Hand-over note, visit to a vending operator

The customer runs snack machines in shopping centres and wants a robotic cotton candy vending machine. It works unattended: someone chooses and pays, watches the candy being spun, and takes it by its stick. He owns the machines, refills them and pays for every repair, so he asks for wear parts that he can buy anywhere. With his colleagues' orders we expect 300 machines a year.

What he needs:
- Four colours of sugar; candies up to 250 mm across; candy and stick together up to 0.1 kg. About 35 g of sugar goes into each.
- His own paper sticks, 6 mm across and 230 mm long.
- Sugar and sticks for 150 candies between visits. One person refills from the front, without tools.
- Notes, coins and phone codes.
- Floor space 1,550 mm wide and 850 mm deep, with another 100 mm free behind, under a 2,300 mm ceiling. It is rolled in through a door 900 mm wide and 2,000 mm high. At most 400 kg.
- 220 V from a 16 A socket, by a lead with an IEC C19 connector; 2,500 W at most.
- Small children use it. The lower edge of the pick-up opening may be no higher than 800 mm, and nobody may reach anything hot or moving.
- People lean on whatever stands open or sticks up; allow 150 N.
- Indoors, but with flying sugar, damp and daily wiping inside. IEC 60335-2-75 applies, and what touches sugar must suit food.

He compares us with machines that let him earn his money back in about a year. For that, our build cost should stay near €6,000.

How it works inside, what it is made of and who makes the pieces are open.

**Design reasoning**

**What has to happen between payment and hand-over**

A stick must be fetched, turned in rising floss, shaped, carried out of a hot chamber and offered to a child. The load is small: 0.1 kg at the end of a 230 mm stick. The difficulties are reach, sticky air and hands. I put cash payment and pick-up behind a left door, and the spinning chamber behind a right door with a 576 x 510 mm window. Stick outlet, well, shaping blade and pick-up bay all lie in one vertical plane, 270 mm behind the front.

**An arm in one plane**

In that plane the stick needs two movements, a tilt and a spin. A gantry also needs four drives: about 260 mm sideways, 400 mm up, tilt and spin. Its rails and belts would lie open in flying sugar. A bought six-axis arm would take too much of the €6,000, and its extra axes have nothing to do here. So I take three parallel joints and a spindle. The links are 180 and 100 mm, with 100 mm more to the chuck's mouth: 380 mm of reach, and 580 mm to the stick's tip.

**Torque from shoulder to stick**

I estimate 1.1 kg for the upper link with the elbow drive, 0.9 kg for the forearm with the wrist drive and 0.4 kg for the hand. Each of the two drives includes 0.2 kg for its brake and longer cover.

- Shoulder, arm level: 9.81 x (1.1 x 0.164 + 0.9 x 0.272 + 0.4 x 0.31 + 0.1 x 0.51) = 5.9 N m. A 1.2 N m stepper at half its holding torque, through 15:1 at 81 %, gives 7.3 N m. Its brake holds 15 N m.
- Elbow: 9.81 x (0.9 x 0.092 + 0.4 x 0.13 + 0.1 x 0.33) = 1.6 N m, against 2 N m rated.
- Wrist: about 0.3 N m. It gets the elbow's 71:1 drive anyway, so the operator stocks one spare for both.
- Spindle: a 35 mm stepper drives the stick directly at 400 rpm, rated 0.06 N m.

The links are milled 6061, 36 mm wide and 10 mm thick. The shoulder's 12 N m peak stresses the hub section below 10 MPa, so strength doesn't set the thickness. The joint's seat does: 2 mm for the gearbox's pilot, 5 mm for a sealed support bearing and a 3 mm lip.

**Two panels between a hand and a hot head**

From the pick-up opening to the head is about 620 mm, within an adult's reach. One hatch would therefore open the way to metal at 177 °C. A second panel, the shutter, parts bay from chamber. It closes round the stick through a 10 mm notch before the hatch lifts, and the chuck stays behind it.

Both panels are 6 mm acrylic, lift 465 mm and use the same acetal guides, belt and braked motor. A panel weighs 384 x 507 x 6 mm x 1.18 g/cm³, about 1.4 kg or 14 N; the drive is rated 20 N. That leaves 6 N for guide friction, which is still to be measured. A safety relay cuts arm, head and heater if both panels are open. A light curtain or the pressure-sensing trim round the opening sends the hatch up again.

**Heating a head at 4,000 rpm**

A heater in the head would need slip rings, which wear in sugar at the operator's expense. A fixed induction coil touches nothing. The head must then be magnetic, so head and cap are turned from 430 stainless, while the shaft is 304. A 3,000 rpm brushless motor drives it by a 40:30 belt. The hollow shaft narrows to 14 mm outside and 10 mm inside over 26 mm. At a drop of about 110 K that passes 16 x 75 x 10⁻⁶ / 0.026 x 110 = 5 W to the bearings. A separate limiter trips at 200 °C.

**Sugar and sticks above, water below**

Four acetal discs with gram-sized pockets drop sugar into one spun funnel, and air blows it up a tube inside the shaft. Bins are rotationally moulded HDPE with a slide gate, so they lift off full or empty. A grooved drum releases one stick a turn, a lever stands it upright and two rollers press it into the chuck with 0.3 N m / 13 mm = 23 N.

Tanks and pumps stand at the bottom right. A splash wall parts them from the mains plate at the left. The rinse has its own riser, so the sugar's way stays dry.

**A shell for 300 a year**

Pressed or moulded outer panels would need tools that 300 machines can't repay. The frame is sawn and welded 40 x 40 x 3 mm tube, and the skins are laser-cut 1.5 mm steel, powder coated. Bezels are vacuum-formed ABS. The arm's pod is printed in PA12. Only the plain motor covers, 600 a year, get a simple injection mould.

The lower right corner sweeps upward, so the rear right castor stands beyond the frame on a 9.5 mm S355 plate. If the floor dips under the front right castor, the rear right one carries about half of 400 kg, 1,960 N at 150 mm: 294 N m / 1,211 mm³ = 243 MPa, too much for S235. Castors for 150 kg would be enough only on an even floor with shut doors, where all four share the load. Open doors, by my estimate 33 and 18 kg, add (33 x 0.4 + 18 x 0.2) / 0.59 = 28 kg to half of 400 kg at the front right. A lean of 150 N down on the far edge of the open right door, 1.45 m ahead of the rear castors, adds 150 x 1.45 / 0.59 = 369 N, or 38 kg. That makes 266 kg, so all four are low heavy-duty castors for 300 kg, 72 mm high. The load with someone leaning on that door is still to be measured. A taller type would raise the whole machine; the pick-up edge leaves 100 mm for that, and doorway and ceiling leave more.

**Leads and hoses**

A 12 mm conduit loops outside the arm to the elbow and on to the wrist, with free length for the joints' turns; a thinner lead goes to the spindle. Fixed looms run behind the bay and chamber liners. Those to the water side cross the splash wall high up, through one grommet. Frame, both doors, rear panel and spinner each have an earth point.

**Building and servicing**

Frame, liners and shell are welded from the bottom up. Electrics and shutter follow, then the spinner as a bench-built unit, deck and bowl, pumps, feeders, arm, sign and doors. The splash wall and rear panel close it. The left door shuts on the right one's lip, so one lock holds both. Bearings, belts, steppers and fans are standard sizes. The acetal guides, discs and drum aren't; he needs a source for them, or standard parts.

**Check against the brief**

- Floor space and height: met. 1,380 of 1,550 mm wide, 746 of 850 mm deep over scanner and rear screws, 2,090 of 2,300 mm high.
- Doorway: met with the sign unbolted; about 1,812 of 2,000 mm remain with the aerial, and 746 of 900 mm across.
- Mass: the design weight is 320 kg, but adding up the pieces gives nearer 360 kg. With 21 kg of water, sugar and sticks it nears 381 of 400 kg; to be weighed full.
- Power: met. 1,500 + 600 + 150 W, with supply losses, is about 2,330 of 2,500 W. The inlet is a C20.
- Four colours, payment and the operator's sticks: met, by four bins, bill and coin acceptors, scanner and 6.2 mm socket.
- 150 candies: met. Four bins of about 2.4 kg make 270, and the hopper takes roughly 220 sticks. One colour alone lasts only about 70.
- Candy of 250 mm: 33 mm free at the near side of the shutter's opening; the whole path is to be tested.
- 0.1 kg: held by every drive under power, but accelerating the arm isn't worked out yet. Without power the elbow's detent, an estimated 1.45 N m, wouldn't hold 1.6 N m, and the arm could sink onto a hand in the chamber. So the elbow's motor has a power-off brake, which holds 0.1 x 71 = 7.1 N m at the joint. The wrist takes the same motor, to keep one spare for both. The brake can load the gearbox beyond its 3 N m peak, and the shoulder's 15 N m exceeds 12. Weaker brakes or stronger gearboxes must come in; a power cut in full swing is to be tested.
- Pick-up edge: met, 700 mm; 800 is allowed.
- Refilling from the front without tools: met. Bins lift off, the hopper is open above. Removing the well's rim and bowl does need a hex key.
- 150 N on an open door or the sign: to be tested. The right stay sees 1,140 N / 47 mm² = 24 MPa. The tight spot is the upper hinge screw, whose M6 thread depends on firm tightening, to a torque yet to be calculated. On the sign it is the four M4 screws that hold the acrylic panel: 150 x 271 / 9 / 4 = 1,130 N each, which calls for a metal strip under their heads.
- Reach to hot or moving parts, damp and daily wiping, food contact and IEC 60335-2-75: to be tested. A child's finger fits the shutter's 10 mm notch once the stick is gone; it needs a flap.
- €6,000: not costed. Steppers, cut sheet, formed bezels and shared drives serve it.

Open points remain. The chuck has no ejector, so a candy left behind stops sales and calls the operator. Unattended work demands an ejector, or his answer. The shoulder can't swing alone past about 135°, though its range ends at 164°, because the stick meets the bay's floor; the controller moves the joints together. The squeeze of the door seals is still to be proved.

design.py (build123d, millimetres) builds the pieces and their assembly, and ends with product, the parts list, where each made piece names the folder of its shop programs. Part 1 of 6:

FILE: design.py
"""Automatic cotton candy vending machine with a four-axis arm."""
import math
import re
from collections import namedtuple

from build123d import *


# ---------------------------------------------------------------- sizes
# Sheet and plate gauges, and clearance holes (ISO 273, medium)
THIN, SKIN, DECK_T, PANEL_T, BRACKET_T, PLATE_T, STRAP_T, PAD_T = 1.21, 1.52, 1.9, 2.28, 3.04, 4.76, 6.35, 9.53
CLEAR = {3: 3.4, 4: 4.5, 5: 5.5, 6: 6.6, 8: 9}
CLINCH, RIVET_NUT = {3: (4.2, 6.3, 1.5), 4: (5.4, 7.9, 2), 5: (6.4, 8.7, 2)}, {4: (6, 10), 5: (7, 11.5)}  # threads in sheet and tube; the first size is the hole

# Cabinet. Its panels share one datum: the floor under the front left corner.
WIDTH, DEPTH_OVER_ALL, HEIGHT = 1380, 737, 2090
PROUD = 37  # of the bezels
DEPTH = DEPTH_OVER_ALL - PROUD
BELLY, ROOF = 80, 1780
RIM, DOOR_GAP, SEAM = 50, 3, 535
NOSE_R, NOSE_END = 90, 110  # the front left corner, in plan
SWEEP_R, SWEEP_ANGLE, SWEEP_RUN, KNEE_R = 320, 30, 140, 115  # the right corners, from the front
SWEEP_RISE = SWEEP_RUN * math.tan(math.radians(SWEEP_ANGLE))
DOOR_Z = (BELLY + RIM + DOOR_GAP, ROOF - RIM - DOOR_GAP)
VENTS, VENT_SLOT, VENT_PITCH = [(300, 400), (300, 1500), (950, 300)], (70, 6), (82, 16)  # in the rear panel
REAR_HOLE, REAR_WASHER = 12, (25, 5.3, 1.5)  # each screw floats 3.5 under its washer, for the welded frame's scatter
INLET_AT, INLET_CUT, INLET_PITCH = (440, 215), (32, 25), 42  # IEC 60320 C20
GROMMETS = {"Loom grommet": (32, PANEL_T), "Sealing grommet": (32, DECK_T), "Wall grommet": (50, THIN), "Door grommet": (20, SKIN), "Roof grommet": (10, SKIN)}  # hole and groove
LOOM_HOLE = GROMMETS["Loom grommet"][0]
AERIAL_AT, AERIAL_HOLE = (1130, 620), (1040, 620)

# Frame of box tube, by centre lines
TUBE, TUBE_WALL, TUBE_R = 40, 3, 4
HALF = TUBE / 2
LEFT_X, TIE_X, RIGHT_X, RAIL_END = 60, 1080, WIDTH - SKIN - HALF, 1150
FRONT_Y, REAR_Y = 60, DEPTH - SKIN - HALF
FLOOR, BAY_FLOOR, CEILING = 500, 670, 1200  # top faces
BASE_Z, SILL_Z, BAY_Z, HEADER_Z, TOP_Z = BELLY + SKIN + HALF, FLOOR - DECK_T - HALF, BAY_FLOOR - SKIN - HALF, CEILING + HALF, ROOF - SKIN - HALF
POST_Z, SIDE_POST_Z = (BASE_Z + HALF, TOP_Z - HALF), (230, 1630)
RAIL_X, BAY_X, ROOM_X = (LEFT_X - HALF, RAIL_END), (LEFT_X + HALF, SEAM - HALF), (SEAM + HALF, RIGHT_X - HALF)
TIE_Y, SHELF_Y = (FRONT_Y + HALF, REAR_Y - HALF), (FRONT_Y - HALF, REAR_Y + HALF - TUBE_R)
POST_HOLES = (250, 600, 1290, 1610)
SWITCHES, SWITCH_T, SWITCH_H, PLUNGER_X, PLUNGER_D, PLUNGER_L = [(sum(BAY_X) / 2, BAY_Z), (sum(ROOM_X) / 2, SILL_Z)], 8, 28, 21, 8, 24
RIB_LAP = 42
BASE_FLOOR = POST_Z[0] + DECK_T

# Castors: place, and the way that the wheel trails
CASTORS = [(115, 60, 90), (1135, 60, 90), (115, 650, 180), (1280, 650, 0)]
PAD, CASTOR_PITCH, WHEEL_D, WHEEL_W, TRAIL = 80, 56, 52, 36, 20
PAD_Z = BELLY + SKIN - PAD_T
OUTRIGGER = 240  # from the rear right castor back to the frame

# Chamber and pickup bay
BACK_Y, COVE_Z, COVE_ANGLE = 620, 1035, 35
LINER_X, LINER_TOP = (ROOM_X[0] + SKIN, ROOM_X[1] - SKIN), CEILING - PANEL_T
WORK_Y = 270  # the plane of stick, well, blade and stick outlet
PASS_Y, PASS_Z = (95, 480), (755, 1180)  # opening from chamber to bay
SEAL, SEAL_SQUEEZED, BAY_SILL, ROOM_SILL, BAY_LINTEL = (9, 6), 4, (92, 494), (541, 1291), ((135, 440), 18)  # floors and ceilings reach to foam tape on the doors
JAMB_X, JAMB_LAP, BAY_UPSTAND = 1300, 4, 30  # the jamb shuts the chamber against the door's stile
DUCT_Y, DUCT_W, BAY_DUCT_L, ROOM_DUCT_L, BAY_DUCT_X, ROOM_DUCT_X, LAMP_DUCT_X = 640, 26, 166, 130, 300, 1120, 700  # cable ways behind the liners
LAMP, LAMP_PITCH, LAMPS, BAY_LAMP = (70, 200, 10), 186, [(598, 120), (765, 120)], (400, 200)
GRILLES, GRILLE_UP, GRILLE_SLOT, GRILLE_PITCH = (905, 1035, 1165), 100, (92, 7), 12
FAN, FAN_T, FAN_PITCH, FAN_HOLE = 120, 38, 105, 114  # the usual 120 mm fan
INTAKE_T, INTAKE_EAR = 12, 3  # the updraft's filter
FLOOR_SEAL_T, FLOOR_SEAL_W, FLOOR_SEAL_Y, FLOOR_SEAL_RING, FLOOR_SEAL_GRIP = 10, 120, (-92, 182), 136, 4
FILTER_AT, FILTER = (GRILLES[1], GRILLE_UP), (370, 160, 8)
PLENUM_X, PLENUM_Y, EXHAUST_AT, EXHAUST_SLOT, EXHAUST_PITCH, DUCT_FLANGE_T = (852, 1218), 612, (950, 1120), 7, 10, 3
SIDE_PANE, SIDE_PANE_AT, PANE_FRAME = (380, 330, 3), (300, 900), 20
DECK_X, DECK_Z, DECK_Y, FOOT = 865, 610, (45, BACK_Y - 0.5), 22
DECK_SCREWS_Y = (90, 330, 570)
BLADE_TIP, BLADE_ANGLE, BLADE_W, BLADE_L, BLADE_LAP, BLADE_HOLES = (886, 996), 27, 32, 150, 112, (122, 140)
HANGER_X, HANGER_W = 1180, 70  # the blade arm's foot
MIST_AT, MIST_BOX, MIST_PORT, NOZZLE_D, NOZZLE_WALL = (1190, 500), (140, 90, 100), (15, 42), 16, 1.5
NOZZLE_STUB, NOZZLE_R, NOZZLE_REACH, NOZZLE_RISE, NOZZLE_IN = 34, 32, 64, 24, 14
MIST_LINES = {"water": (8, (-8, -3)), "overflow": (8, (-2, 8)), "supply": (5, (8, 4)), "level": (3, (5, -7))}  # across, and place in the sealing grommet

# Left door: hatch and payment units
PICKUP_AT, PICKUP = (294, 935), (370, 470, 70)
TRIM_W, TRIM_H, TRIM_T = 16, 4, 3  # the soft edge round the opening: its face, and its lining of the cut edge
HATCH_W, HATCH_Z, HATCH_Y, HATCH_T, HATCH_LIFT, HATCH_PLAY = 384, (690, 1197), 5, 6, 465, (1, 0.4)
HATCH_LEG, HATCH_LIP_H = 30, 25  # the hatch stands on two legs, with a hollow rubber lip between them
LINING, DOUBLER_X, DOUBLER_Z = SKIN + THIN, (88, 510), (664, 1720)
GUIDE_W, GUIDE_GROOVE, GUIDE_L, GUIDE_JOINT, GUIDE_BACK = 19.5, 8, 480, 1192, 14  # two lengths a side
GUIDE_STUD_X, GUIDE_STUDS_Z, IDLER_Z = 198.5, (720, 1114, 1230, 1664), 1140
BELT_X, BELT_Y, HATCH_MOTOR_Z, HATCH_MOTOR_Y = PICKUP_AT[0] + GUIDE_STUD_X, 23, 1697, 38
BRACKET_STUDS = [(BELT_X - 62, HATCH_MOTOR_Z + dz) for dz in (-12, 12)]
CLIP_Z, CLIP_L, CLIP_TOOTH, CLIP_SCREWS_X, CLIP_BACK = 1187, 20, 0.5, (456, 470), BELT_Y + 3.5
GUARD_MAGNET_AT, GUARD_MAGNET = (118, 1187), (8, 5)
CURTAIN_X, CURTAIN_T, CURTAIN_Z, CURTAIN_WINDOW = (-13, -6, 7), 12, (692, 1121), (1, 7)  # its lowest beam lies on the sill, 7 behind the hatch
BUMPER_D, IDLER_TOP, GUARD, GUARD_WALL = 16, 6, (20, 32), 2
BUMPERS = [(PICKUP_AT[0] + (HATCH_W - HATCH_LEG) / 2, HATCH_Z[0] - BUMPER_D / 2), (PICKUP_AT[0], HATCH_Z[1] + HATCH_LIFT + BUMPER_D / 2)]
END_SENSORS = [(x - aside, z) for (x, z), aside in zip(BUMPERS, (HATCH_W - HATCH_LEG, 60))]
FORK_TIP, FORK_SLOT = 16, 11  # from its stud; the slot is deep enough that only the bumper stops a leaning panel
END_FLAG = (12, 10, 0.1)  # foil on the panel's edges darkens the light forks, which see through acrylic
END_FLAGS = [(x, z) for (x, _), z in zip(END_SENSORS, (HATCH_Z[0] + END_FLAG[1] / 2, HATCH_Z[1] - END_FLAG[1] / 2))]
BILL_AT, BILL_FACE, BILL_PITCH = (285, 569), (94, 115), (106, 108)
COIN_AT, COIN_FACE, COIN_BODY, COIN_PITCH = (394, 574), (66, 124), (38, 96), (52, 110)
LOCK_AT, LOCK_FACE, BARREL_D, BARREL_FLATS, CAM_REACH, CAM_SQUARE = (487, 581), (38, 93), 22, 19, 45, 8
CAM_WASHER = (15, 5.3, 2)  # DIN 7349; it covers the cam's square hole
CRANK_R, CRANK_ANGLE, CRANK_PIN, LOCK_TURN = 24, 135, (6, 60), 90  # a pin in the cam's tail shoots a rod into the frame's top
ROD_X, ROD_Y, ROD_W, ROD_GUIDE_Z, ROD_POST_D, KEEPER_Z = 521, 26, 14, 660, 12, ROOF - RIM + 1
ROD_SCREW, ROD_WASHER = (5, 6, 4, 8, 9, 4), (10, 5.3, 1)  # shoulder, thread and head, each across and long
ROD_STROKE = 2 * CRANK_R * math.sin(math.radians(CRANK_ANGLE))
CASH_X, CASH_Z, CASH_BOX, CASH_SHELF = 418, 408, (140, 140, 90), (146, 146, 14)  # on the door, under the coin acceptor

# The shutter between bay and chamber has the hatch's guides and drive, on a wall across the bay. It shuts round the stick before the hatch lifts.
# The arm stays behind it, and the stick lies over a rest on the wall's sill, which takes what a hand does to it
SHUTTER_X, SHUTTER_WALL_Y, SHUTTER_WALL_TOP, SHUTTER_OPENING, SHUTTER_NOTCH, OFFER_AT = 500, (TIE_Y[0], 522), TOP_Z + HALF - TUBE_R, ((112, 476), (800, 1185)), 10, (602, 835)
SHUTTER_WALL_X, SHUTTER_WAYS = SHUTTER_X - LINING, [(485, (0, 523)), (462, (0, 130)), (462, (440, 523))]  # through the bay's ceiling: panel, switch, belt
STICK_REST_W, STICK_REST_Z = 30, OFFER_AT[1] - 4
HATCH_MOTOR_ROOM = (150, 1670)  # the wall's corner is cut away for it

# Right door: width, height and corner radius of each face
WINDOW_AT, WINDOW, WINDOW_BEZEL, WINDOW_RIM = (944, 863), (576, 510, 6), (716, 644, 92), (756, 690, 115)
BEZEL_AT, SCREEN_BEZEL, SCREEN_RIM, SCREEN_RIM_UP = (944, 1440), (674, 404, 70), (678, 416, 74), 5
SCREEN_AT, SCREEN, SCREEN_CASE, VESA = (979, 1441), (524, 292), (545, 317), 100
SCANNER_AT, SCANNER_FACE, SCANNER_H, SCANNER_FUNNEL, SCANNER_LENS = (659, 1542), (58, 65), 4, (46, 52), 16
PINHOLE_AT, PINHOLE_D = (633, 1590), 7
POD_AT, SPEAKER_POD, SOUND_OVAL, SOUND_SLOT, SOUND_PITCH, SOUND_SLOTS = (681, 231), (202, 138, 56), (118, 86), 5, 9, 13
SPEAKER_HOLE, SPEAKER_PITCH = 72, 66
GLOW_T, FORMED_T, FORM_DRAFT, FORM_R, TRIM_PLAY = 10, 2.5, 5, 8, 0.1
BEZEL_H = PROUD - GLOW_T
BOSS_D, BOSS_BORE, BOSS_L = 14, 3.3, BEZEL_H - FORMED_T
GLASS_LAP, GLASS_T, GLASS_ROOM, GASKET_T, GASKET_SQUEEZED, BOSS_PITCH, BOSS_OUT = 15, 5, 3, 8, 5.5, 340, 38
CLAMP_L, CLAMP_X, CLAMP_STUD_X, CLAMP_STUDS, CLAMP_RELIEF = 400, (2, 50), 28, (-186, -62, 62, 186), 11  # outward from the window's edge, and along it
GLASS_PAD, GLASS_PAD_SQUEEZED, SETTING_BLOCK, SETTING_PITCH = (12, 3), 2, (7, 60), 300
STIFFENER, STIFFENER_WALL, STIFFENER_R = 25, 2, 3
STIFFENER_X, STIFFENERS_Z, STILE_Z = (541, 1297), (340, HEADER_Z + HALF - STIFFENER / 2, 1642), (240, 1650)
JAMB_Y, STILE_SEAL = SKIN + STIFFENER + SEAL_SQUEEZED, (FLOOR - 5, CEILING + 5)
SCREEN_STRAP_W, STRAP_PITCH = 130, 90

# Hinges: behind the skins, on ISO 7379 shoulder screws
KNUCKLE_D, KNUCKLE_L, PIN_D, PIN_THREAD, HINGES_Z = 14, 20, 8, 6, (260, 1590)
KNUCKLE_FLAG, KNUCKLE_T, NECK_R, NECK_W, NECK_ANGLE = 12, 19.05, 20, 9, 75
RIGHT_PIVOT, LEFT_PIVOT, LUG_R = (WIDTH - RIM + 15, SKIN + KNUCKLE_D / 2 + 1), (SKIN + KNUCKLE_D / 2, 100), 6.5
LEFT_SWING, RIGHT_SWING = 90, 110
# A slotted stay holds each door by friction and ends its swing: the left one under the bay's sill, the right one on the header.
# A lean of 150 N on a door's edge pulls them with 620 and 1140 N
STAYS, STAY_Y, STAY_W, STAY_T, STAY_LUG = [(201, BAY_Z - HALF), (1135, HEADER_Z + HALF)], (22, FRONT_Y), 24, 3.42, (40, 14, 15.88)
STAY_PIN, STAY_WASHER, STAY_SPRING = (10, 10, 8, 13, 16, 7), (20, 10.5, 2), (20, 10.5, 0.5)  # ISO 7379: shoulder, thread and head, each across and long

# Roof sign
SIGN_X, CRADLE, CRADLE_WALL, CRADLE_Z, CRADLE_FLAT, CRADLE_R, CRADLE_ANGLE, CRADLE_TIP = 592, 25, 2, 1828, 690, 150, 72, 30
SIGN_POSTS_X, SIGN_POST_D, SIGN_T, SIGN_R, SIGN_SCREWS = (SIGN_X - 333, SIGN_X + 333), 28, 8, 110, (-285, -95, 95, 285)
SIGN_POST_L, SIGN_THREAD, SIGN_ACCESS = CRADLE_Z - CRADLE / 2 - ROOF, 22, 15

# Motors, with NEMA ICS 16 flanges, and gearboxes
Motor = namedtuple("Motor", "side length pitch thread pilot shaft reach")
NEMA14, NEMA17, NEMA23 = Motor(35.2, 28, 26, 3, 22, 5, 24), Motor(42.3, 34, 31, 3, 22, 5, 24), Motor(56.4, 56, 47.14, 4, 38.1, 8, 21)
HEAD_MOTOR, DOSER_MOTOR, HATCH_MOTOR = NEMA23._replace(length=76, reach=28), NEMA17._replace(length=60), NEMA17._replace(length=62)  # the hatch motor's case takes in its brake; elbow and wrist have the same
Gearbox = namedtuple("Gearbox", "motor ratio d length circle thread pilot shaft key bearing home")  # home: the Hall sensor's x, outside the pilot
BEARING_688, BEARING_6801, BEARING_6002, BEARING_6003 = (8, 16, 5), (12, 21, 5), (15, 32, 9), (17, 35, 10)
M7, N7, H7, K5 = -0.01, -0.02, 0.02, 0.01  # pressed seat, warm pressed seat, floating seat and pressed journal, from a bearing's nominal size
BIG_GEAR, SMALL_GEAR = Gearbox(NEMA23, 15, 52, 53, 40, 5, 32, 12, 4, BEARING_6801, 22), Gearbox(HATCH_MOTOR, 71, 36, 43, 28, 3, 22, 8, 3, BEARING_688, -13.5)
BRAKE_D, BRAKE_L = 56, 29
PILOT_H, SHAFT_FLAT, ENCODER_L, MOTOR_SOCKET, KEY_L, SINK_D = 2, 0.5, 10, 4, 8, 6.72
Pulley = namedtuple("Pulley", "teeth pitch width bore hub")
HATCH_PULLEY, HEAD_PULLEY, MOTOR_PULLEY = Pulley(20, 2, 6, 5, 16), Pulley(30, 3, 9, 15, 26), Pulley(40, 3, 9, 8, 19)
PULLEY_HUB, BELT_T = 8, 1.2

# Arm. Each joint's frame has z toward the window, z = 0 on the carrying link's face, and x along the next link.
SHOULDER_AT, UPPER_L, FORE_L, MOUTH = (618, 707), 180, 100, 100
UPPER_ANGLE, FORE_ANGLE, STICK_ANGLE = -39, 58, 86  # above the horizontal
LINK_W, LINK_T, LINK_GAP = 36, 10, 1
LINK_TOP, LINK_MID = LINK_GAP + LINK_T, LINK_GAP + LINK_T / 2
SENSOR_D, LEAD_SLOT = 4, (3.5, 2)  # Hall sensor and magnet
SHAFT_END, SHAFT_STEP, HUB_WASHER = LINK_TOP - 0.2, 2, (10, 3.2, 1)  # an end screw clamps hub, spacer and inner ring against the shaft's step
SHOULDER_PLATE, SHOULDER_BOLTS, MOTOR_WINDOW = (106, 70), (88, 50), 58
BOX_RIGHT, BOX_DEPTH, BOX_CABLE, BOX_SCREWS, LEDGE_W, LEDGE_SCREWS, GLAND_THREAD = 675, 195, 170, (30, 100), 20, (50, 175), 20
COVER, COVER_L, COVER_WALL, COVER_R, COVER_SCREW, COVER_LID, COVER_DRAFT, COVER_EAR, CONDUIT = 50, 134, 2, 6, 29, 2, 0.7, (6.5, 10), 12
SHOULDER_CAP, ELBOW_CAP, CAP_H, CAP_SCREWS = 28, 24, 6, 14
POD_R, POD_WALL, POD_END, POD_SCREWS, POD_LEAD = 26, 2, 56, [(6, -19), (6, 19)], (24, 14)
SPINDLE_Z, SPINDLE_X, MOUNT_T, MOUNT_W, MOUNT_SCREWS = 29.5, 43, 5, 34, (-10, 10)
# The chuck, along the stick from the wrist's axis
FLANGE_X, FLANGE_D, FLANGE_T = SPINDLE_X + MOUNT_T, 44, 3
SLEEVE_D, SLEEVE_BORE, SLEEVE_END, SLEEVE_WINDOW, WINDOW_W = 21, 16, 83, (58, 77), 11
COLLAR_D, COLLAR_X, COLLAR_GROOVE, PRESS, SLEEVE_SPIGOT = 25, 78, (90, 0.7, 0.4), 0.04, NEMA14.pilot - 0.05
COLLAR_THROAT, COLLAR_RELIEF = 7.5, (17, 0.5)  # the collar's cone leads a stick that is 8 aside into the socket
SOCKET_X, SOCKET_SCREW, STICK_SEAT = (53, SLEEVE_END + BEARING_6801[2]), 63, 70
GRIP_RING, GRIP_RINGS, GRIP_GROOVE = (5.8, 1.5), (74, 82), (8.6, 2)  # squeezed 13 %, the rings hold a stick with about 10 N
STICK_D, STICK_L, SOCKET_ENTRY = 6, 230, (8.5, 2.5)
PLATE_Y = WORK_Y + 2 * LINK_TOP + SPINDLE_Z
BOX_Y, BOX_TOP = (PLATE_Y + LINK_T, PLATE_Y + LINK_T + BOX_DEPTH), SHOULDER_AT[1] + SHOULDER_PLATE[1] / 2

# Well and spinner; the spinner's heights are from the top of its chassis
WELL_AT, WELL_D, WELL_MOUTH, WELL_H, WELL_SCREW_R = (1075, WORK_Y), 260, 200, 35, 115
BOWL_DEPTH, BOWL_FLOOR_D, BOWL_HOLE, BOWL_FLANGE = 115, 180, 124, 246
BOWL_COLLAR, BOWL_DRAIN, DRAIN = (127, 20), (-30, -68), (12, 10, 70)  # the collar keeps rinse water out of the updraft's ring
RISER_AT, RISER, RISER_THREAD, SPRAY, SPRAY_HOLE = (30, -74), (6, 3, 158), 8, (10, 18), (1.5, 13)  # the rinse has a pipe of its own, and sprays the head from outside
HOOD_D, HOOD_HOLE, HOOD_NECK, HOOD_H, HOOD_SEAT = 140, 86, 85.5, 8, 87
SPACER_D, SPACER_BORE, SPACER_L = 8, 5, WELL_H - 2 * THIN
BUFFER, BUFFERS = 20, [(x, y) for x in (-70, 70) for y in (-50, 170)]
CHASSIS_Z, BELT_SPAN, UPDRAFT_AT = FLOOR - DECK_T - BUFFER, 139.4, (1075, 540)
HOUSING_D, HOUSING_H, SPIGOT_D, SPIGOT_H, HOUSING_BORE, HOUSING_SCREW_R, HOUSING_THREAD, LEAD_HOLE, LEAD_BUSH = 94, 90, 44, 4, 28, 35, 10, 10, 12
BEARING_CAP, BEARING_CAP_R, PRELOAD_SPRING = (56, 26), 23.5, (31.6, 26.4, 0.4, 1.6)  # the upper bearing locates; the lower floats under a wave washer
CIRCLIP_GROOVES, CIRCLIP_T, CIRCLIP_SLOT = {15: 14.3, 17: 16.2}, 1, 1.1  # DIN 471
COIL_D, COIL_H, COIL_LEG, COIL_FOOT, COIL_GAP = 84, 16, 20, 4, 2  # legs and a ferrite back keep the field off the housing
HEAD_Z = HOUSING_H + COIL_LEG + COIL_H + COIL_GAP
SHAFT_Z, SHAFT_BORE, SHAFT_NECK, SHAFT_FLANGE, SHAFT_FLANGE_T, PULLEY_Z, PULLEY_FLAT = (-28, HEAD_Z + 3), 10, 21, 40, 8, -6, 6.35
WAIST_D, WAIST_Z = 14, (HOUSING_H + 4, HEAD_Z - SHAFT_FLANGE_T)  # passes only 5 W from the head to the bearings
HEAD_D, HEAD_H, HEAD_RIM, HEAD_FLOOR, HEAD_FLARE, HEAD_SCREW_R = 85, 12, 9, 7, 8, 14.5  # shallow, so that the outlets stay as hot as the floor
OUTLETS, OUTLET_GROOVE, FEED_SEAL, FEED_SEAL_SQUEEZED = 24, (3.175, 0.3), (16, 8.1, 2), 1.4  # a felt ring shuts the gap round the feed tube
HEAD_CAP_T, CAP_BEVEL, CAP_SINK, CAP_VENTS, DEFLECTOR = 6, (8, 2), (8, 2.3), (4, 9.5), (12, 1.5)
EDUCTOR, EDUCTOR_PITCH, FEED_D, FEED_WALL, FEED_IN, PORT, PORT_L = (120, 40, 42), 100, 8, 0.5, 12, 10, 10
EDUCTOR_Z, FEED_TOP, FEED_SEAT, SUGAR_PORT = -PLATE_T - SPACER_L, HEAD_Z + HEAD_FLOOR + 1, FEED_D + 0.1, 24

# Sugar dosers, on the ceiling
SUGAR_AT, SUGAR_SHELF, SUGAR_H, DOSER_R = (1110, 400), 290, 180, 90
DOSER_D, DOSER_H, DOSER_SCREW_R, DISC_D, DISC_T, DISC_HUB, DISC_HUB_H, DISC_PLAY = 120, 42, 52, 86, 8, 16, 18, 0.2
DOSE_R, DOSE_D, DOSES, DISC_SCREW, HUB_ROOM = 32, 14, 6, 13, 24
BIN_D, BIN_H, BIN_MOUTH, BIN_OPENING, BIN_WALL, SPOUT_D, SPOUT_L, SPOUT_PLAY = 150, 260, 110, 94, 3, 40, 28, 1
FUNNEL_D, FUNNEL_H, FUNNEL_FLOOR, FUNNEL_SPOUT, FUNNEL_EAR, FUNNEL_SCREW_R = 135, 75, 22, 25, 20, 78
GATE_T, GATE_COLLAR, GATE_BLADE, GATE_TRAVEL = 8, (48, 22), (24, 1.5), 20  # shuts a bin, so that it can be filled outside

# Stick feeder, on the ceiling, from its outlet
OUTLET_X, OUTLET_D, CHUTE, CHUTE_Z, RAIL_W, CHUTE_COVER_T = 750, 14, 8, (62, 322), 20, 3
BUSH_D, BUSH_L, BUSH_BORE, BUSH_FLANGE, BUSH_PITCH, BUSH_MOUTH = 20, 45, 7, (48, 5), 34, (OUTLET_D + 1, 10)  # brings the stick's tip within 2.5 of the chuck's axis
ROLLER_D, ROLLER_HUB, ROLLER_X, ROLLER_Z = 26, 14, 15, 44  # each tyre is pressed 1 by the stick; the motor pushes with 23 N
TIPPER_R, TIPPER_L, TIPPER_T, TIPPER_SWING, REST_START = 12, 220, 6, 50, 60
TIPPER_AT = (-CHUTE / 2 - TIPPER_R, 100)
DRUM_Z, DRUM_D, DRUM_JOURNAL, DRUM_GROOVE, DRUM_FLAT, DRUM_PLAY, DRUM_SCREW = 375, 40, 10, (6.6, 6.2), 1, 0.5, 13
HOPPER_X, HOPPER_FOOT, TONGUE_TOP, END_PLATE, END_PITCH, END_BEARING_T = (-4.5 - STICK_L, -1.5), 50, -22, 72, 56, 8
HOPPER_FRONT, HOPPER_BACK = [(-19.3, -8), (-125, 61), (-125, 75)], [(2.5, 20.5), (70, 77), (70, 100)]  # the drum is the floor of a throat six sticks wide; the low front is for filling
GUIDE_SCREWS, FEEDER_FEET, HOPPER_SCREWS = [(14, 85), (14, 305)], [(-35, 88), (35, 88)], [(x, DRUM_Z - 38) for x in (-200, -30)]
STAY_FOOT, STAY_Z, FEEDER_SETTING = (-65, 222), 305, 6  # slots in the feet bring the chute over the outlet
STICK_SENSOR_AT, BLOCK_SENSOR = (-24, 21), (19, 14, CHUTE, 3)

# Water and air, on the base floor
TRAY_AT, TRAY, TANK, TANKS_X, TANK_CAP = (810, 250), (430, 330, 30), (190, 290, 210), (710, 910), -95
DRAIN_AT, TANK_Z = (TANKS_X[1], TRAY_AT[1] + TANK_CAP), BASE_FLOOR + FORMED_T + TRIM_PLAY
PUMPS = {"Water pump": ((680, 470), (100, 60, 60)), "Air pump": ((930, 500), (140, 85, 100)), "Rinse pump": ((660, 580), (100, 60, 60))}
PUMP_OUTLET = (20, 25)  # beside the foot's screw, and below the head's top
SPLASH_X, SPLASH_FLANGES, SPLASH_PLAY, SPLASH_WAY = 550, (12, 21), 3, (500, 415)  # a wall parts the water from the mains; the looms pass it high up
SPLASH_SCREWS = [(SPLASH_X + 13, y) for y in (130, 370, 630)]

# Each door, the frame, the rear panel and the spinner have an earth point of their own, masked from the coat
FRAME_EARTH, REAR_EARTH, LEFT_EARTH, RIGHT_EARTH = (sum(TIE_Y) / 2, BAY_Z), (380, INLET_AT[1]), (240, 650), (SCREEN_AT[0] + STRAP_PITCH / 2, STIFFENERS_Z[0])
CHASSIS_EARTH = (-72, 60)

# Electrical plates: place and size of each unit
PANEL, PANEL_X, POWER_Z, CONTROL_Z, PANEL_PITCH, STRAP_W, EAR, EAR_T = (420, 470), sum(BAY_X) / 2, 380, 1490, (330, 440), 30, 8, 2
CONTROL_TRIM = 33  # off the control plate's right edge, so that it passes the shutter's wall
GUTTER_W, GUTTER = 430, [(0, 232), (0, 210), (88, 203), (88, 213)]  # over the power plate: out from its face, and up from its middle
POWER_UNITS = {"Motion supply": ((-78, 135), (225, 124, 41)), "Heat limiter": ((78, 140), (22.5, 90, 70)), "Stop station": ((156, 140), (68, 68, 55)),
               "Logic supply": ((-111, 5), (159, 97, 30)), "Contactor": ((22, 10), (45, 80, 75)), "Guard contactor": ((99, 10), (45, 80, 75)), "Breaker": ((172, 10), (36, 85, 70)),
               "Induction generator": ((-115, -130), (150, 110, 60)), "Heater relay": ((14, -100), (45, 58, 26)), "Safety relay": ((83, -95), (35, 90, 75)),
               "Line filter": ((160, -100), (60, 50, 35)), "Earth bar": ((45, -185), (70, 12, 12))}
CONTROL_UNITS = {"Shoulder driver": ((95, 190), (118, 34, 75)), "Elbow driver": ((95, 145), (118, 34, 75)), "Wrist driver": ((95, 100), (118, 34, 75)), "Head driver": ((95, 35), (96, 60, 28)),
                 "Router": ((95, -45), (90, 60, 25)), "Amplifier": ((95, -112), (70, 45, 22)), "Fuse block": ((95, -175), (100, 44, 32)), "Motion fuses": ((-105, -175), (140, 44, 32))}
BOARD, BOARD_PITCH, BOARDS, STANDOFF, MAINS_HOLE = (160, 100, 1.6), (75, 90), [(-120, 160), (-120, 45), (-120, -70)], 8, (143, -165)
PLUGS = {"supply": [(-73, 10)], "motor": [(x, 43) for x in (-59, -31, 9, 37)], "input": [(x, -43) for x in (-66, -51, -36, -21)],  # pin 1 of each, on the axis board
         "port": [(10, -43)], "bus": [(30, -43), (44, -43)], "output": [(72, -4), (72, -24)]}


# ---------------------------------------------------------------- features that many pieces share
X, Y, Z = Vector(1, 0, 0), Vector(0, 1, 0), Vector(0, 0, 1)
CENTRE = ((0, 0),)


def point(axis, level, u, v):
    """The point at a level along an axis; u and v are the other two coordinates, in the order x, y, z."""
    return Vector({"x": (level, u, v), "y": (u, level, v), "z": (u, v, level)}[axis])


def front(y):
    """A sketch plane seen from the front; a positive extrusion comes toward the customer."""
    return Plane.XZ.offset(-y)


def grid(pitch, at=(0, 0)):
    du, dv = pitch if isinstance(pitch, tuple) else (pitch, pitch)
    return [(at[0] + i * du / 2, at[1] + j * dv / 2) for i in (-1, 1) for j in (-1, 1)]


def polar(r, angle, at=(0, 0)):
    return at[0] + r * math.cos(math.radians(angle)), at[1] + r * math.sin(math.radians(angle))


def ring(r, count, start=0, at=(0, 0)):
    return [polar(r, start + 360 * k / count, at) for k in range(count)]


def ears(at, size):
    """The two fixing holes of a cased unit."""
    return [(at[0] + side * (size[0] / 2 + EAR), at[1]) for side in (-1, 1)]


def about(middle, size):
    return middle - size / 2, middle + size / 2


def span(ends):
    return ends[1] - ends[0]


def block(xs, ys, zs, mode=Mode.ADD):
    with Locations((xs[0], ys[0], zs[0])):
        Box(span(xs), span(ys), span(zs), align=Align.MIN, mode=mode)


def rod(d, start, end, at=CENTRE, axis="z", mode=Mode.ADD):
    with Locations(*[Plane(point(axis, (start + end) / 2, *p), z_dir=point(axis, 1, 0, 0)).location for p in at]):
        Cylinder(d / 2, abs(end - start), mode=mode)


def bore(d, start, end, at=CENTRE, axis="z"):
    rod(d, start, end, at, axis, Mode.SUBTRACT)


def slots(plane, at, width, travel, depth):
    """Setting slots along the plane's y."""
    with BuildSketch(plane) as shape, Locations(*at):
        SlotCenterToCenter(travel, width, 90)
    extrude(shape.sketch, depth, mode=Mode.SUBTRACT)


def countersink(level, at, axis="z", side=1):
    """Holes for ISO 10642 M3 screws through a bracket."""
    with Locations(*[Plane(point(axis, level, *p), z_dir=point(axis, side, 0, 0)).location for p in at]):
        CounterSinkHole(CLEAR[3] / 2, SINK_D / 2, BRACKET_T + 0.1, 90)


def turned(*outline, mode=Mode.ADD):
    """Revolves an outline of (diameter, z) corners about z."""
    revolve(Face(Wire.make_polygon([(d / 2, 0, z) for d, z in outline])), Axis.Z, mode=mode)


def bent_line(corners, radii, shift=0):
    """The edges of a line with rounded corners, shifted to its left."""
    points = [Vector(*c) for c in corners]
    ways = [(b - a).normalized() for a, b in zip(points, points[1:])]
    edges, last = [], points[0] + Z.cross(ways[0]) * shift
    for corner, r, before, after in zip(points[1:], radii, ways, ways[1:]):
        reach = r * math.tan(math.radians(before.get_angle(after)) / 2)
        start, end = corner - before * reach + Z.cross(before) * shift, corner + after * reach + Z.cross(after) * shift
        edges += [Edge.make_line(last, start), Edge.make_tangent_arc(start, before, end)]
        last = end
    return edges + [Edge.make_line(last, points[-1] + Z.cross(ways[-1]) * shift)]


def left_turns(corners):
    points = [Vector(*c) for c in corners]
    return [(b - a).cross(c - b).Z > 0 for a, b, c in zip(points, points[1:], points[2:])]


def strip(corners, t, inside=None):
    """The section of bent sheet: the metal lies left of the line; the inside radii are one thickness unless given."""
    radii = [r + t * left for r, left in zip(inside or [t] * len(corners), left_turns(corners))]
    near, far = bent_line(corners, radii), bent_line(corners, radii, t)
    return upward(Face(Wire([*near, Edge.make_line(near[-1] @ 1, far[-1] @ 1), *far, Edge.make_line(far[0] @ 0, near[0] @ 0)])))


def upward(face):
    return face if face.normal_at().Z > 0 else -face


def shell_corners(left):
    knee = WIDTH - SWEEP_RUN
    return [(left, BELLY), (knee, BELLY), (WIDTH, BELLY + SWEEP_RISE), (WIDTH, ROOF - SWEEP_RISE), (knee, ROOF), (left, ROOF)]


SHELL_RADII = (SWEEP_R, KNEE_R, KNEE_R, SWEEP_R)


def elevation(inset, left):
    """The cabinet's outline from the front, moved inward, from x = left."""
    edges = bent_line(shell_corners(left), SHELL_RADII, inset)
    return upward(Face(Wire([*edges, Edge.make_line(edges[-1] @ 1, edges[0] @ 0)])))


def box_tube(plane, length, side=TUBE, wall=TUBE_WALL, r=TUBE_R):
    with BuildSketch(plane) as section:
        RectangleRounded(side, side, r)
        RectangleRounded(side - 2 * wall, side - 2 * wall, r - wall, mode=Mode.SUBTRACT)
    extrude(section.sketch, length, plane.z_dir)


def pan(size, t):
    """An open box folded from one blank, with relieved corners."""
    w, d, h = size
    for plane, across, along in ((Plane.XZ, w, d), (Plane.YZ, d, w)):
        extrude(plane * strip([(-across / 2, h), (-across / 2, 0), (across / 2, 0), (across / 2, h)], t), along / 2 - 2.5 * t, both=True)


def sleeve(d, inside, length):
    with BuildPart() as part:
        rod(d, 0, length)
        bore(inside, 0, length)
    return part.part


# ---------------------------------------------------------------- frame
def make_long_rail():
    with BuildPart() as part:
        box_tube(Plane.YZ, span(RAIL_X))
        for d, wall in ((CLEAR[8], HALF), (SIGN_ACCESS, -HALF)):  # the sign's bolts bear on the upper wall alone; vents elsewhere
            bore(d, 0, wall, [(x - RAIL_X[0], 0) for x in SIGN_POSTS_X])
    return part.part


def upright(ends):
    with BuildPart() as part:
        box_tube(Plane.XY, span(ends))
        bore(RIVET_NUT[5][0], 0, HALF, [(0, z - ends[0]) for z in POST_HOLES], "y")
    return part.part


def make_post():
    return upright(POST_Z)


def make_side_post():
    return upright(SIDE_POST_Z)


def crosspiece(ends):
    with BuildPart() as part:
        box_tube(Plane.YZ, span(ends))
        bore(RIVET_NUT[5][0], -HALF, 0, [(span(ends) / 2, 0)], "y")  # vent for welding; some hold a door switch or the earth screw
    return part.part


def make_bay_rail():
    return crosspiece(BAY_X)


def make_chamber_rail():
    return crosspiece(ROOM_X)


def make_tie():
    return crosspiece(TIE_Y)


def make_corner_rib():
    with BuildPart() as part:
        with BuildSketch(Plane.XZ):
            add(elevation(SKIN, RAIL_END - RIB_LAP))
            add(elevation(SKIN + 1.5 * TUBE, TIE_X), mode=Mode.SUBTRACT)
            Rectangle(WIDTH, SIDE_POST_Z[0] + RIB_LAP, align=Align.MIN, mode=Mode.INTERSECT)
        extrude(amount=PLATE_T / 2, both=True)
    return part.part


def pad(reach):
    with BuildPart() as part:
        with BuildSketch(), Locations(((PAD / 2 - reach) / 2, 0)):
            RectangleRounded(reach + PAD / 2, PAD, 5)
        extrude(amount=PAD_T)
        bore(6, 0, PAD_T, grid(CASTOR_PITCH))
    return part.part


def make_castor_pad():
    return pad(PAD / 2)


def make_outrigger():
    return pad(OUTRIGGER)


def make_panel_strap():
    with BuildPart() as part:
        block(about(0, span(BAY_X) + 2 * STRAP_W), about(0, STRAP_W), (-STRAP_T, 0))
        bore(5, -STRAP_T, 0, [(x, 0) for x in about(0, PANEL_PITCH[0])])
    return part.part


# ---------------------------------------------------------------- skins
def pad_windows():
    for (x, y, _), reach in zip(CASTORS, (PAD / 2, PAD / 2, PAD / 2, OUTRIGGER)):
        block((x - reach - 1, min(x + PAD / 2 + 1, RAIL_END + RIM)), (y - PAD / 2 - 1, y + PAD / 2 + 1 if y < DEPTH / 2 else DEPTH), (0, BASE_Z), Mode.SUBTRACT)


def make_side_shell():
    with BuildPart() as part:
        extrude(front(SKIN) * strip(shell_corners(TIE_X), SKIN, [r - SKIN for r in SHELL_RADII]), DEPTH - SKIN, Y)
        pad_windows()
    return part.part


def cabinet_plan(z):
    with BuildSketch(Plane.XY.offset(z)) as plan:
        with Locations((SKIN, SKIN)):
            Rectangle(TIE_X - SKIN, DEPTH - SKIN, align=Align.MIN)
        fillet(plan.vertices().sort_by_distance((0, 0, 0))[0], NOSE_R - SKIN)
    return plan.sketch


def make_roof():
    with BuildPart() as part:
        extrude(cabinet_plan(ROOF - SKIN), SKIN)
        bore(CLEAR[8], ROOF - SKIN, ROOF, [(x, FRONT_Y) for x in SIGN_POSTS_X])
        bore(GROMMETS["Roof grommet"][0], ROOF - SKIN, ROOF, [AERIAL_HOLE])
    return part.part


def make_belly():
    with BuildPart() as part:
        extrude(cabinet_plan(BELLY), SKIN)
        pad_windows()
    return part.part


def make_front_rim():
    with BuildPart() as part:
        with BuildSketch(front(SKIN)):
            add(elevation(0, NOSE_END))
            add(elevation(RIM, 0), mode=Mode.SUBTRACT)
        extrude(amount=SKIN)
    return part.part


def make_nose_band():
    with BuildPart() as part:
        extrude(strip([(0, NOSE_END + DOOR_GAP), (0, 0), (NOSE_END, 0)], SKIN, [NOSE_R - SKIN]), RIM)
    return part.part


def make_left_side():
    with BuildPart() as part:
        block((0, SKIN), (NOSE_END + DOOR_GAP, DEPTH), (BELLY, ROOF))
    return part.part


def make_side_channel():
    """Carries the left side on the frame's ties"""
    with BuildPart() as part:
        extrude(Plane.XZ * strip([(SKIN, 12), (SKIN, -12), (RAIL_X[0], -12), (RAIL_X[0], 12)], SKIN), span(TIE_Y) / 2 - 50, both=True)
    return part.part


REAR_SCREWS = [(x, z) for x in (LEFT_X, SEAM, RIGHT_X) for z in POST_HOLES]
INLET_SCREWS = [(x, INLET_AT[1]) for x in about(INLET_AT[0], INLET_PITCH)]


def make_rear_panel():
    with BuildPart() as part:
        with BuildSketch(front(DEPTH)):
            add(elevation(SKIN + DOOR_GAP, SKIN + DOOR_GAP))
            with Locations(*VENTS), GridLocations(*VENT_PITCH, 3, 6):
                SlotOverall(*VENT_SLOT, mode=Mode.SUBTRACT)
            for up in range(-5 * EXHAUST_PITCH, 6 * EXHAUST_PITCH, EXHAUST_PITCH):
                with Locations((EXHAUST_AT[0], EXHAUST_AT[1] + up)):
                    SlotOverall(round(math.sqrt(FAN_HOLE ** 2 - 4 * up ** 2)) - 8, EXHAUST_SLOT, mode=Mode.SUBTRACT)
            with Locations(INLET_AT):
                RectangleRounded(*INLET_CUT, 2, mode=Mode.SUBTRACT)
        extrude(amount=SKIN)
        bore(REAR_HOLE, DEPTH - SKIN, DEPTH, REAR_SCREWS, "y")
        bore(CLINCH[3][0], DEPTH - SKIN, DEPTH, INLET_SCREWS, "y")
        bore(4, DEPTH - SKIN, DEPTH, [REAR_EARTH], "y")
    return part.part


# ---------------------------------------------------------------- floors and liners
PUMP_SCREWS = [p for unit in PUMPS.values() for p in ears(*unit)]
BUFFERS_AT = [(WELL_AT[0] + x, WELL_AT[1] + y) for x, y in BUFFERS]
DECK_FEET = [(DECK_X - FOOT + 8, y) for y in DECK_SCREWS_Y]
DECK_LIP = [(y, DECK_Z + FOOT - 8) for y in DECK_SCREWS_Y]
PANE_SCREWS = grid((SIDE_PANE[0] - 20, SIDE_PANE[1] - 20), SIDE_PANE_AT)
HANGER_SCREWS = [(x, WORK_Y + 26) for x in about(HANGER_X, HANGER_W - 24)]
SUGAR_FEET = grid((SUGAR_SHELF + 40, SUGAR_SHELF - 40))
CEILING_FEET = [(OUTLET_X + x, WORK_Y + y) for x, y in (*FEEDER_FEET, STAY_FOOT)] + [(SUGAR_AT[0] + x, SUGAR_AT[1] + y) for x, y in SUGAR_FEET]
DECK_NUTS = ring(WELL_SCREW_R, 6, 0, WELL_AT) + ears(MIST_AT, MIST_BOX)
CANDY_AT, CANDY_BOX = (300, WORK_Y), (26, 20, 12)  # looks down on the offered candy
BUSH_SCREWS = [(x, WORK_Y) for x in about(OUTLET_X, BUSH_PITCH)]
BAY_NUTS = [(BAY_LAMP[0], y) for y in about(BAY_LAMP[1], LAMP_PITCH)] + ears(CANDY_AT, CANDY_BOX)
LAMP_SCREWS = [(x, v) for x, up in LAMPS for v in about(up, LAMP_PITCH)]
CLIMATE_AT, CLIMATE_BOX = (1280, 100), (26, 50, 14)  # humidity sensor on the cove
COVE_NUTS = LAMP_SCREWS + ears(CLIMATE_AT, CLIMATE_BOX) + ears(FILTER_AT, FILTER)
ARM_FEED = (SHOULDER_AT[0], BOX_Y[0] + BOX_CABLE)  # where the arm's cables come up through the floor
COVE = Plane((0, BACK_Y, COVE_Z), X, (0, -math.sin(math.radians(COVE_ANGLE)), -math.cos(math.radians(COVE_ANGLE))))  # z into the chamber


def on_cove(points, lift=0):
    """Places on the cove, by x and the distance up its slope."""
    return [COVE.location * Pos(x, -up if COVE.y_dir.Z < 0 else up, lift) for x, up in points]


def duct_slot(x, z, t, length=ROOM_DUCT_L):
    with BuildSketch(Plane.XY.offset(z)) as slot, Locations((x, DUCT_Y)):
        SlotOverall(length, DUCT_W)
    extrude(slot.sketch, -t, mode=Mode.SUBTRACT)


def sill(xs, door, levels):
    block(xs, (door + SEAL_SQUEEZED, SHELF_Y[0]), levels)


def room_shelf(levels):
    """It reaches to the door's skin, and steps back behind the door's stile."""
    block(ROOM_X, SHELF_Y, levels)
    sill(ROOM_SILL, SKIN, levels)
    sill((ROOM_SILL[1], ROOM_X[1]), SKIN + STIFFENER, levels)


def make_base_floor():
    with BuildPart() as part:
        block((RAIL_X[0], TIE_X + HALF), TIE_Y, (POST_Z[0], BASE_FLOOR))
        bore(CLINCH[4][0], POST_Z[0], BASE_FLOOR, PUMP_SCREWS + SPLASH_SCREWS)
    return part.part


def make_splash_wall():
    """Stands between the posts, under the tie, with a bead of silicone all round"""
    (head, foot), top = SPLASH_FLANGES, SILL_Z - HALF - SPLASH_PLAY - THIN
    with BuildPart() as part:
        line = [(SPLASH_X - head, top), (SPLASH_X, top), (SPLASH_X, BASE_FLOOR), (SPLASH_X + foot, BASE_FLOOR)]
        extrude(front(TIE_Y[0] + SPLASH_PLAY) * strip(line, THIN), span(TIE_Y) - 2 * SPLASH_PLAY, Y)
        bore(GROMMETS["Wall grommet"][0], SPLASH_X, SPLASH_X + THIN, [SPLASH_WAY], "x")
        bore(CLEAR[4], BASE_FLOOR, BASE_FLOOR + THIN, SPLASH_SCREWS)
    return part.part

def make_chamber_floor():
    levels = FLOOR - DECK_T, FLOOR
    with BuildPart() as part:
        room_shelf(levels)
        duct_slot(ROOM_DUCT_X, FLOOR, DECK_T)
        bore(HOUSING_D + 6, *levels, [WELL_AT])
        for d, (x, y) in ((DRAIN[0], BOWL_DRAIN), (RISER[0], RISER_AT)):
            bore(d + 4, *levels, [(WELL_AT[0] + x, WELL_AT[1] + y)])
        bore(80, *levels, [(WELL_AT[0], WELL_AT[1] + BELT_SPAN)])
        bore(FAN_HOLE, *levels, [UPDRAFT_AT])
        bore(CLEAR[5], *levels, grid(FAN_PITCH, UPDRAFT_AT))
        bore(CLEAR[6], *levels, BUFFERS_AT)
        bore(LOOM_HOLE, *levels, [ARM_FEED, MIST_AT])
        bore(CLINCH[4][0], *levels, DECK_FEET)
    return part.part


def floor_seal_cuts():
    """Outline, motor's opening and round holes, about the well's axis."""
    fan, (near, far), half, neck, grip = UPDRAFT_AT[1] - WELL_AT[1], FLOOR_SEAL_Y, FLOOR_SEAL_W / 2, FLOOR_SEAL_RING * math.tan(math.pi / 8) / 2, 2 * FLOOR_SEAL_GRIP
    kerb = ring(math.hypot(FLOOR_SEAL_RING / 2, neck), 8, -67.5, (0, fan))
    outline = [(-neck, far), (-half, far), (-half, near), (half, near), (half, far), (neck, far), *kerb]
    side = (HEAD_MOTOR.side - grip) / 2
    stator = [polar(v, angle + 90, polar(side, angle, (0, BELT_SPAN))) for angle in range(0, 360, 90) for v in (3 - side, side - 3)]
    return outline, stator, [(FAN_HOLE, (0, fan)), (HOUSING_D - grip, (0, 0)), (DRAIN[0] - 2, BOWL_DRAIN), (RISER[0] - 1, RISER_AT)]


def make_floor_seal():
    """It grips housing, motor and pipes, lets the spinner float on its buffers, and is a kerb round the fan's hole"""
    outline, stator, holes = floor_seal_cuts()
    with BuildPart() as part:
        with BuildSketch():
            Polygon(*outline, align=None)
            Polygon(*stator, align=None, mode=Mode.SUBTRACT)
        extrude(amount=FLOOR_SEAL_T)
        for d, at in holes:
            bore(d, 0, FLOOR_SEAL_T, [at])
    return part.part


def make_chamber_ceiling():
    levels = LINER_TOP, CEILING
    with BuildPart() as part:
        room_shelf(levels)
        for x in (ROOM_DUCT_X, LAMP_DUCT_X):
            duct_slot(x, CEILING, PANEL_T)
        bore(OUTLET_D, *levels, [(OUTLET_X, WORK_Y)])
        bore(CLINCH[5][0], *levels, HANGER_SCREWS + BUSH_SCREWS + CEILING_FEET)
    return part.part


def make_partition():
    with BuildPart() as part:
        block((ROOM_X[0], LINER_X[0]), (SHELF_Y[0], BACK_Y + SKIN), (FLOOR, LINER_TOP))
        with BuildSketch(Plane.YZ.offset(ROOM_X[0])), Locations((sum(PASS_Y) / 2, sum(PASS_Z) / 2)):
            RectangleRounded(span(PASS_Y), span(PASS_Z), 50)
        extrude(amount=SKIN, mode=Mode.SUBTRACT)
    return part.part


def make_right_liner():
    with BuildPart() as part:
        block((LINER_X[1], ROOM_X[1]), (SHELF_Y[0], BACK_Y + SKIN), (FLOOR, LINER_TOP))
        bore(CLINCH[3][0], LINER_X[1], ROOM_X[1], DECK_LIP + PANE_SCREWS, "x")
    return part.part


def make_jamb():
    with BuildPart() as part:
        line = [(JAMB_X, JAMB_Y), (LINER_X[1], JAMB_Y), (LINER_X[1], SHELF_Y[0] + JAMB_LAP)]
        extrude(Plane.XY.offset(FLOOR) * strip(line, SKIN), LINER_TOP - FLOOR)
    return part.part


def make_side_pane():
    faces = LINER_X[1] - SIDE_PANE[2], LINER_X[1]
    with BuildPart() as part:
        with BuildSketch(Plane.YZ.offset(faces[0])), Locations(SIDE_PANE_AT):
            RectangleRounded(*SIDE_PANE[:2], 6)
        extrude(amount=SIDE_PANE[2])
        bore(CLEAR[3], *faces, PANE_SCREWS, "x")
    return part.part


def make_pane_frame():
    face = LINER_X[1] - SIDE_PANE[2]
    with BuildPart() as part:
        with BuildSketch(Plane.YZ.offset(face)), Locations(SIDE_PANE_AT):
            RectangleRounded(*SIDE_PANE[:2], 6)
            RectangleRounded(SIDE_PANE[0] - 2 * PANE_FRAME, SIDE_PANE[1] - 2 * PANE_FRAME, 6, mode=Mode.SUBTRACT)
        extrude(amount=-THIN)
        bore(CLEAR[3], face - THIN, face, PANE_SCREWS, "x")
    return part.part


def make_chamber_back():
    rise = LINER_TOP - COVE_Z - SKIN * math.cos(math.radians(COVE_ANGLE))
    line = [(BACK_Y - rise / math.tan(math.radians(COVE_ANGLE)), COVE_Z + rise), (BACK_Y, COVE_Z), (BACK_Y, FLOOR)]
    with BuildPart() as part:
        extrude(Plane.YZ.offset(LINER_X[0]) * strip(line, SKIN), span(LINER_X), X)
        with BuildSketch(*on_cove([(x, GRILLE_UP) for x in GRILLES])), GridLocations(0, GRILLE_PITCH, 1, 9):
            SlotOverall(*GRILLE_SLOT)
        extrude(amount=-SKIN, mode=Mode.SUBTRACT)
        for d, points in ((CLINCH[3][0], COVE_NUTS), (12, [*LAMPS, CLIMATE_AT])):
            with Locations(*on_cove(points)):
                Hole(d / 2, 2 * SKIN)
    return part.part


def make_plenum():
    """Closes the room behind all three grilles, so that the fan draws only through the filter"""
    slope, back = math.tan(math.radians(COVE_ANGLE)), PLENUM_Y + THIN
    foot = COVE_Z + SKIN / math.cos(math.radians(COVE_ANGLE)) + (BACK_Y - PLENUM_Y + 2 * THIN) * slope
    tip = PLENUM_Y - (LINER_TOP - foot) / slope
    with BuildPart() as part:
        line = [(PLENUM_X[1], tip), (PLENUM_X[1], back), (PLENUM_X[0], back), (PLENUM_X[0], tip)]
        extrude(Plane.XY.offset(foot) * strip(line, THIN), LINER_TOP - foot)
        split(bisect_by=COVE.offset(-SKIN), keep=Keep.BOTTOM)
        bore(FAN_HOLE, PLENUM_Y, back, [EXHAUST_AT], "y")
        bore(CLINCH[3][0], PLENUM_Y, back, grid(FAN_PITCH, EXHAUST_AT), "y")
    return part.part


def make_bay_floor():
    """A tray without holes: it lies on both ties and turns up behind the wall"""
    under, back = BAY_FLOOR - SKIN, BACK_Y + 3 * SKIN
    with BuildPart() as part:
        line = [(SHELF_Y[0], under), (back, under), (back, BAY_FLOOR + BAY_UPSTAND)]
        extrude(Plane.YZ.offset(LEFT_X) * strip(line, SKIN), ROOM_X[0] - LEFT_X, X)
        for x in (LEFT_X, SEAM):
            block(about(x, TUBE), (0, TIE_Y[0]), (under, BAY_FLOOR), Mode.SUBTRACT)
        sill(BAY_SILL, LINING, (under, BAY_FLOOR))
    return part.part


def make_bay_ceiling():
    levels = CEILING - SKIN, CEILING
    with BuildPart() as part:
        block(BAY_X, SHELF_Y, levels)
        duct_slot(BAY_DUCT_X, CEILING, SKIN, BAY_DUCT_L)
        block(BAY_LINTEL[0], (BAY_LINTEL[1], SHELF_Y[0]), levels)
        for x, ys in SHUTTER_WAYS:
            block((x, SEAM), ys, levels, Mode.SUBTRACT)
        bore(CLINCH[3][0], *levels, BAY_NUTS)
        bore(10, *levels, [BAY_LAMP, CANDY_AT])
    return part.part


def make_bay_wall():
    with BuildPart() as part:
        line = [(ROOM_X[0], BACK_Y), (BAY_X[0] + SKIN, BACK_Y), (BAY_X[0] + SKIN, SHELF_Y[0])]
        extrude(Plane.XY.offset(BAY_FLOOR) * strip(line, SKIN), CEILING - SKIN - BAY_FLOOR)
    return part.part


def make_deck():
    """The room under it is the updraft's plenum; its foot and edges are bedded in silicone"""
    under, wall = DECK_Z - DECK_T, DECK_X + DECK_T
    with BuildPart() as part:
        line = [(DECK_X - FOOT, FLOOR), (wall, FLOOR), (wall, under), (LINER_X[1], under), (LINER_X[1], DECK_Z + FOOT)]
        extrude(front(DECK_Y[0]) * strip(line, DECK_T), span(DECK_Y), Y)
        bore(WELL_MOUTH + 2, under, DECK_Z, [WELL_AT])
        bore(LOOM_HOLE, under, DECK_Z, [MIST_AT])
        bore(CLINCH[4][0], under, DECK_Z, DECK_NUTS)
        bore(CLEAR[4], FLOOR, FLOOR + DECK_T, DECK_FEET)
        bore(CLEAR[3], LINER_X[1] - DECK_T, LINER_X[1], DECK_LIP, "x")
    return part.part


def make_deck_front():
    with BuildPart() as part:
        block((DECK_X + DECK_T, LINER_X[1] - 0.5), (DECK_Y[0], DECK_Y[0] + DECK_T), (FLOOR, DECK_Z - DECK_T))
        chamfer(part.edges().filter_by(Axis.Y), 3)
    return part.part


def make_tank_tray():
    """Formed in one piece, so that it holds water; it lies here as on its tool, bottom up."""
    with BuildPart() as part:
        formed_shell(TRAY)
    return part.part


def make_cash_box():
    with BuildPart() as part:
        pan(CASH_BOX, THIN)
    return part.part


def make_cash_shelf():
    with BuildPart() as part:
        pan(CASH_SHELF, SKIN)
    return part.part


def along_blade(distance, across=0):
    return polar(across, BLADE_ANGLE + 90, polar(distance, BLADE_ANGLE, BLADE_TIP))


def make_blade():
    """Presses the petals' grooves into the floss; it is blunt."""
    with BuildPart() as part:
        with BuildSketch() as shape:
            Rectangle(BLADE_L, BLADE_W, align=(Align.MIN, Align.CENTER))
            fillet(shape.vertices().sort_by_distance((0, -BLADE_W, 0))[0], 22)
            fillet(shape.vertices().sort_by_distance((0, BLADE_W, 0))[0], 3)
        extrude(amount=SKIN)
        bore(CLEAR[3], 0, SKIN, [(x, 0) for x in BLADE_HOLES])
    return part.part


def make_blade_arm():
    face, half, xs = WORK_Y + SKIN / 2, BLADE_W / 2, about(HANGER_X, HANGER_W)
    edge = lambda x, across: (x, BLADE_TIP[1] + (x - BLADE_TIP[0]) * math.tan(math.radians(BLADE_ANGLE)) + across / math.cos(math.radians(BLADE_ANGLE)))
    neck = LINER_TOP - 15
    with BuildPart() as part:
        with BuildSketch(front(face)):
            Polygon(along_blade(BLADE_LAP, -half), edge(xs[1], -half), (xs[1], neck), (xs[0], neck), edge(xs[0], half), along_blade(BLADE_LAP, half), align=None)
            with Locations(along_blade(BLADE_LAP)):
                SlotOverall(BLADE_W + 22, 7, BLADE_ANGLE + 90)  # guard
        extrude(amount=-BRACKET_T)
        extrude(Plane.YZ.offset(xs[0]) * strip([(face + 38, LINER_TOP), (face, LINER_TOP), (face, neck)], BRACKET_T, [4]), HANGER_W, X)
        bore(3, face, face + BRACKET_T, [along_blade(d) for d in BLADE_HOLES], "y")
        bore(CLEAR[5], LINER_TOP - BRACKET_T, LINER_TOP, HANGER_SCREWS)
    return part.part


def make_mist_nozzle():
    with BuildPart() as part:
        knee = NOZZLE_STUB + NOZZLE_R
        path = Wire(bent_line([(0, 0), (0, -knee), (-NOZZLE_R - NOZZLE_REACH, -knee)], [NOZZLE_R]))
        with BuildSketch(Plane.XZ):
            Circle(NOZZLE_D / 2)
            Circle(NOZZLE_D / 2 - NOZZLE_WALL, mode=Mode.SUBTRACT)
        sweep(path=path)
    return part.part


# ---------------------------------------------------------------- roof sign
CRADLE_KNEE = CRADLE_R * math.tan(math.radians(CRADLE_ANGLE / 2))


def cradle_line():
    corner = CRADLE_FLAT / 2 + CRADLE_KNEE
    x, z = polar(CRADLE_KNEE + CRADLE_TIP, CRADLE_ANGLE, (corner, 0))
    return [(-x, z), (-corner, 0), (corner, 0), (x, z)]


def make_cradle():
    with BuildPart() as part:
        edges = [Plane.XZ * e for e in bent_line(cradle_line(), [CRADLE_R] * 2)]
        with BuildSketch(Plane(edges[0] @ 0, Y, edges[0] % 0)):
            Rectangle(CRADLE, CRADLE)
            Rectangle(CRADLE - 2 * CRADLE_WALL, CRADLE - 2 * CRADLE_WALL, mode=Mode.SUBTRACT)
        sweep(path=Wire(edges))
        bore(RIVET_NUT[4][0], 0, CRADLE / 2, [(x, 0) for x in SIGN_SCREWS], "y")
    return part.part


def make_sign_post():
    with BuildPart() as part:
        rod(SIGN_POST_D, 0, SIGN_POST_L)
        bore(6.8, 0, SIGN_POST_L)
        bore(8, 0, SIGN_THREAD)
    return part.part


def make_sign_panel():
    lower = bent_line(cradle_line(), [CRADLE_R] * 2, -9)
    tip, top = lower[-1] @ 1, HEIGHT - CRADLE_Z
    upper = bent_line([(tip.X, tip.Y), (tip.X, top), (-tip.X, top), (-tip.X, tip.Y)], [SIGN_R] * 2)
    with BuildPart() as part:
        extrude(front(CRADLE / 2) * Face(Wire(lower + upper)), SIGN_T, Y)
        bore(CLEAR[4], 0, CRADLE, [(x, 0) for x in SIGN_SCREWS], "y")
    return part.part


# ---------------------------------------------------------------- left door and hatch
def pickup(more):
    """The pickup opening's width, height and radius, larger all round."""
    return PICKUP[0] + 2 * more, PICKUP[1] + 2 * more, PICKUP[2] + more
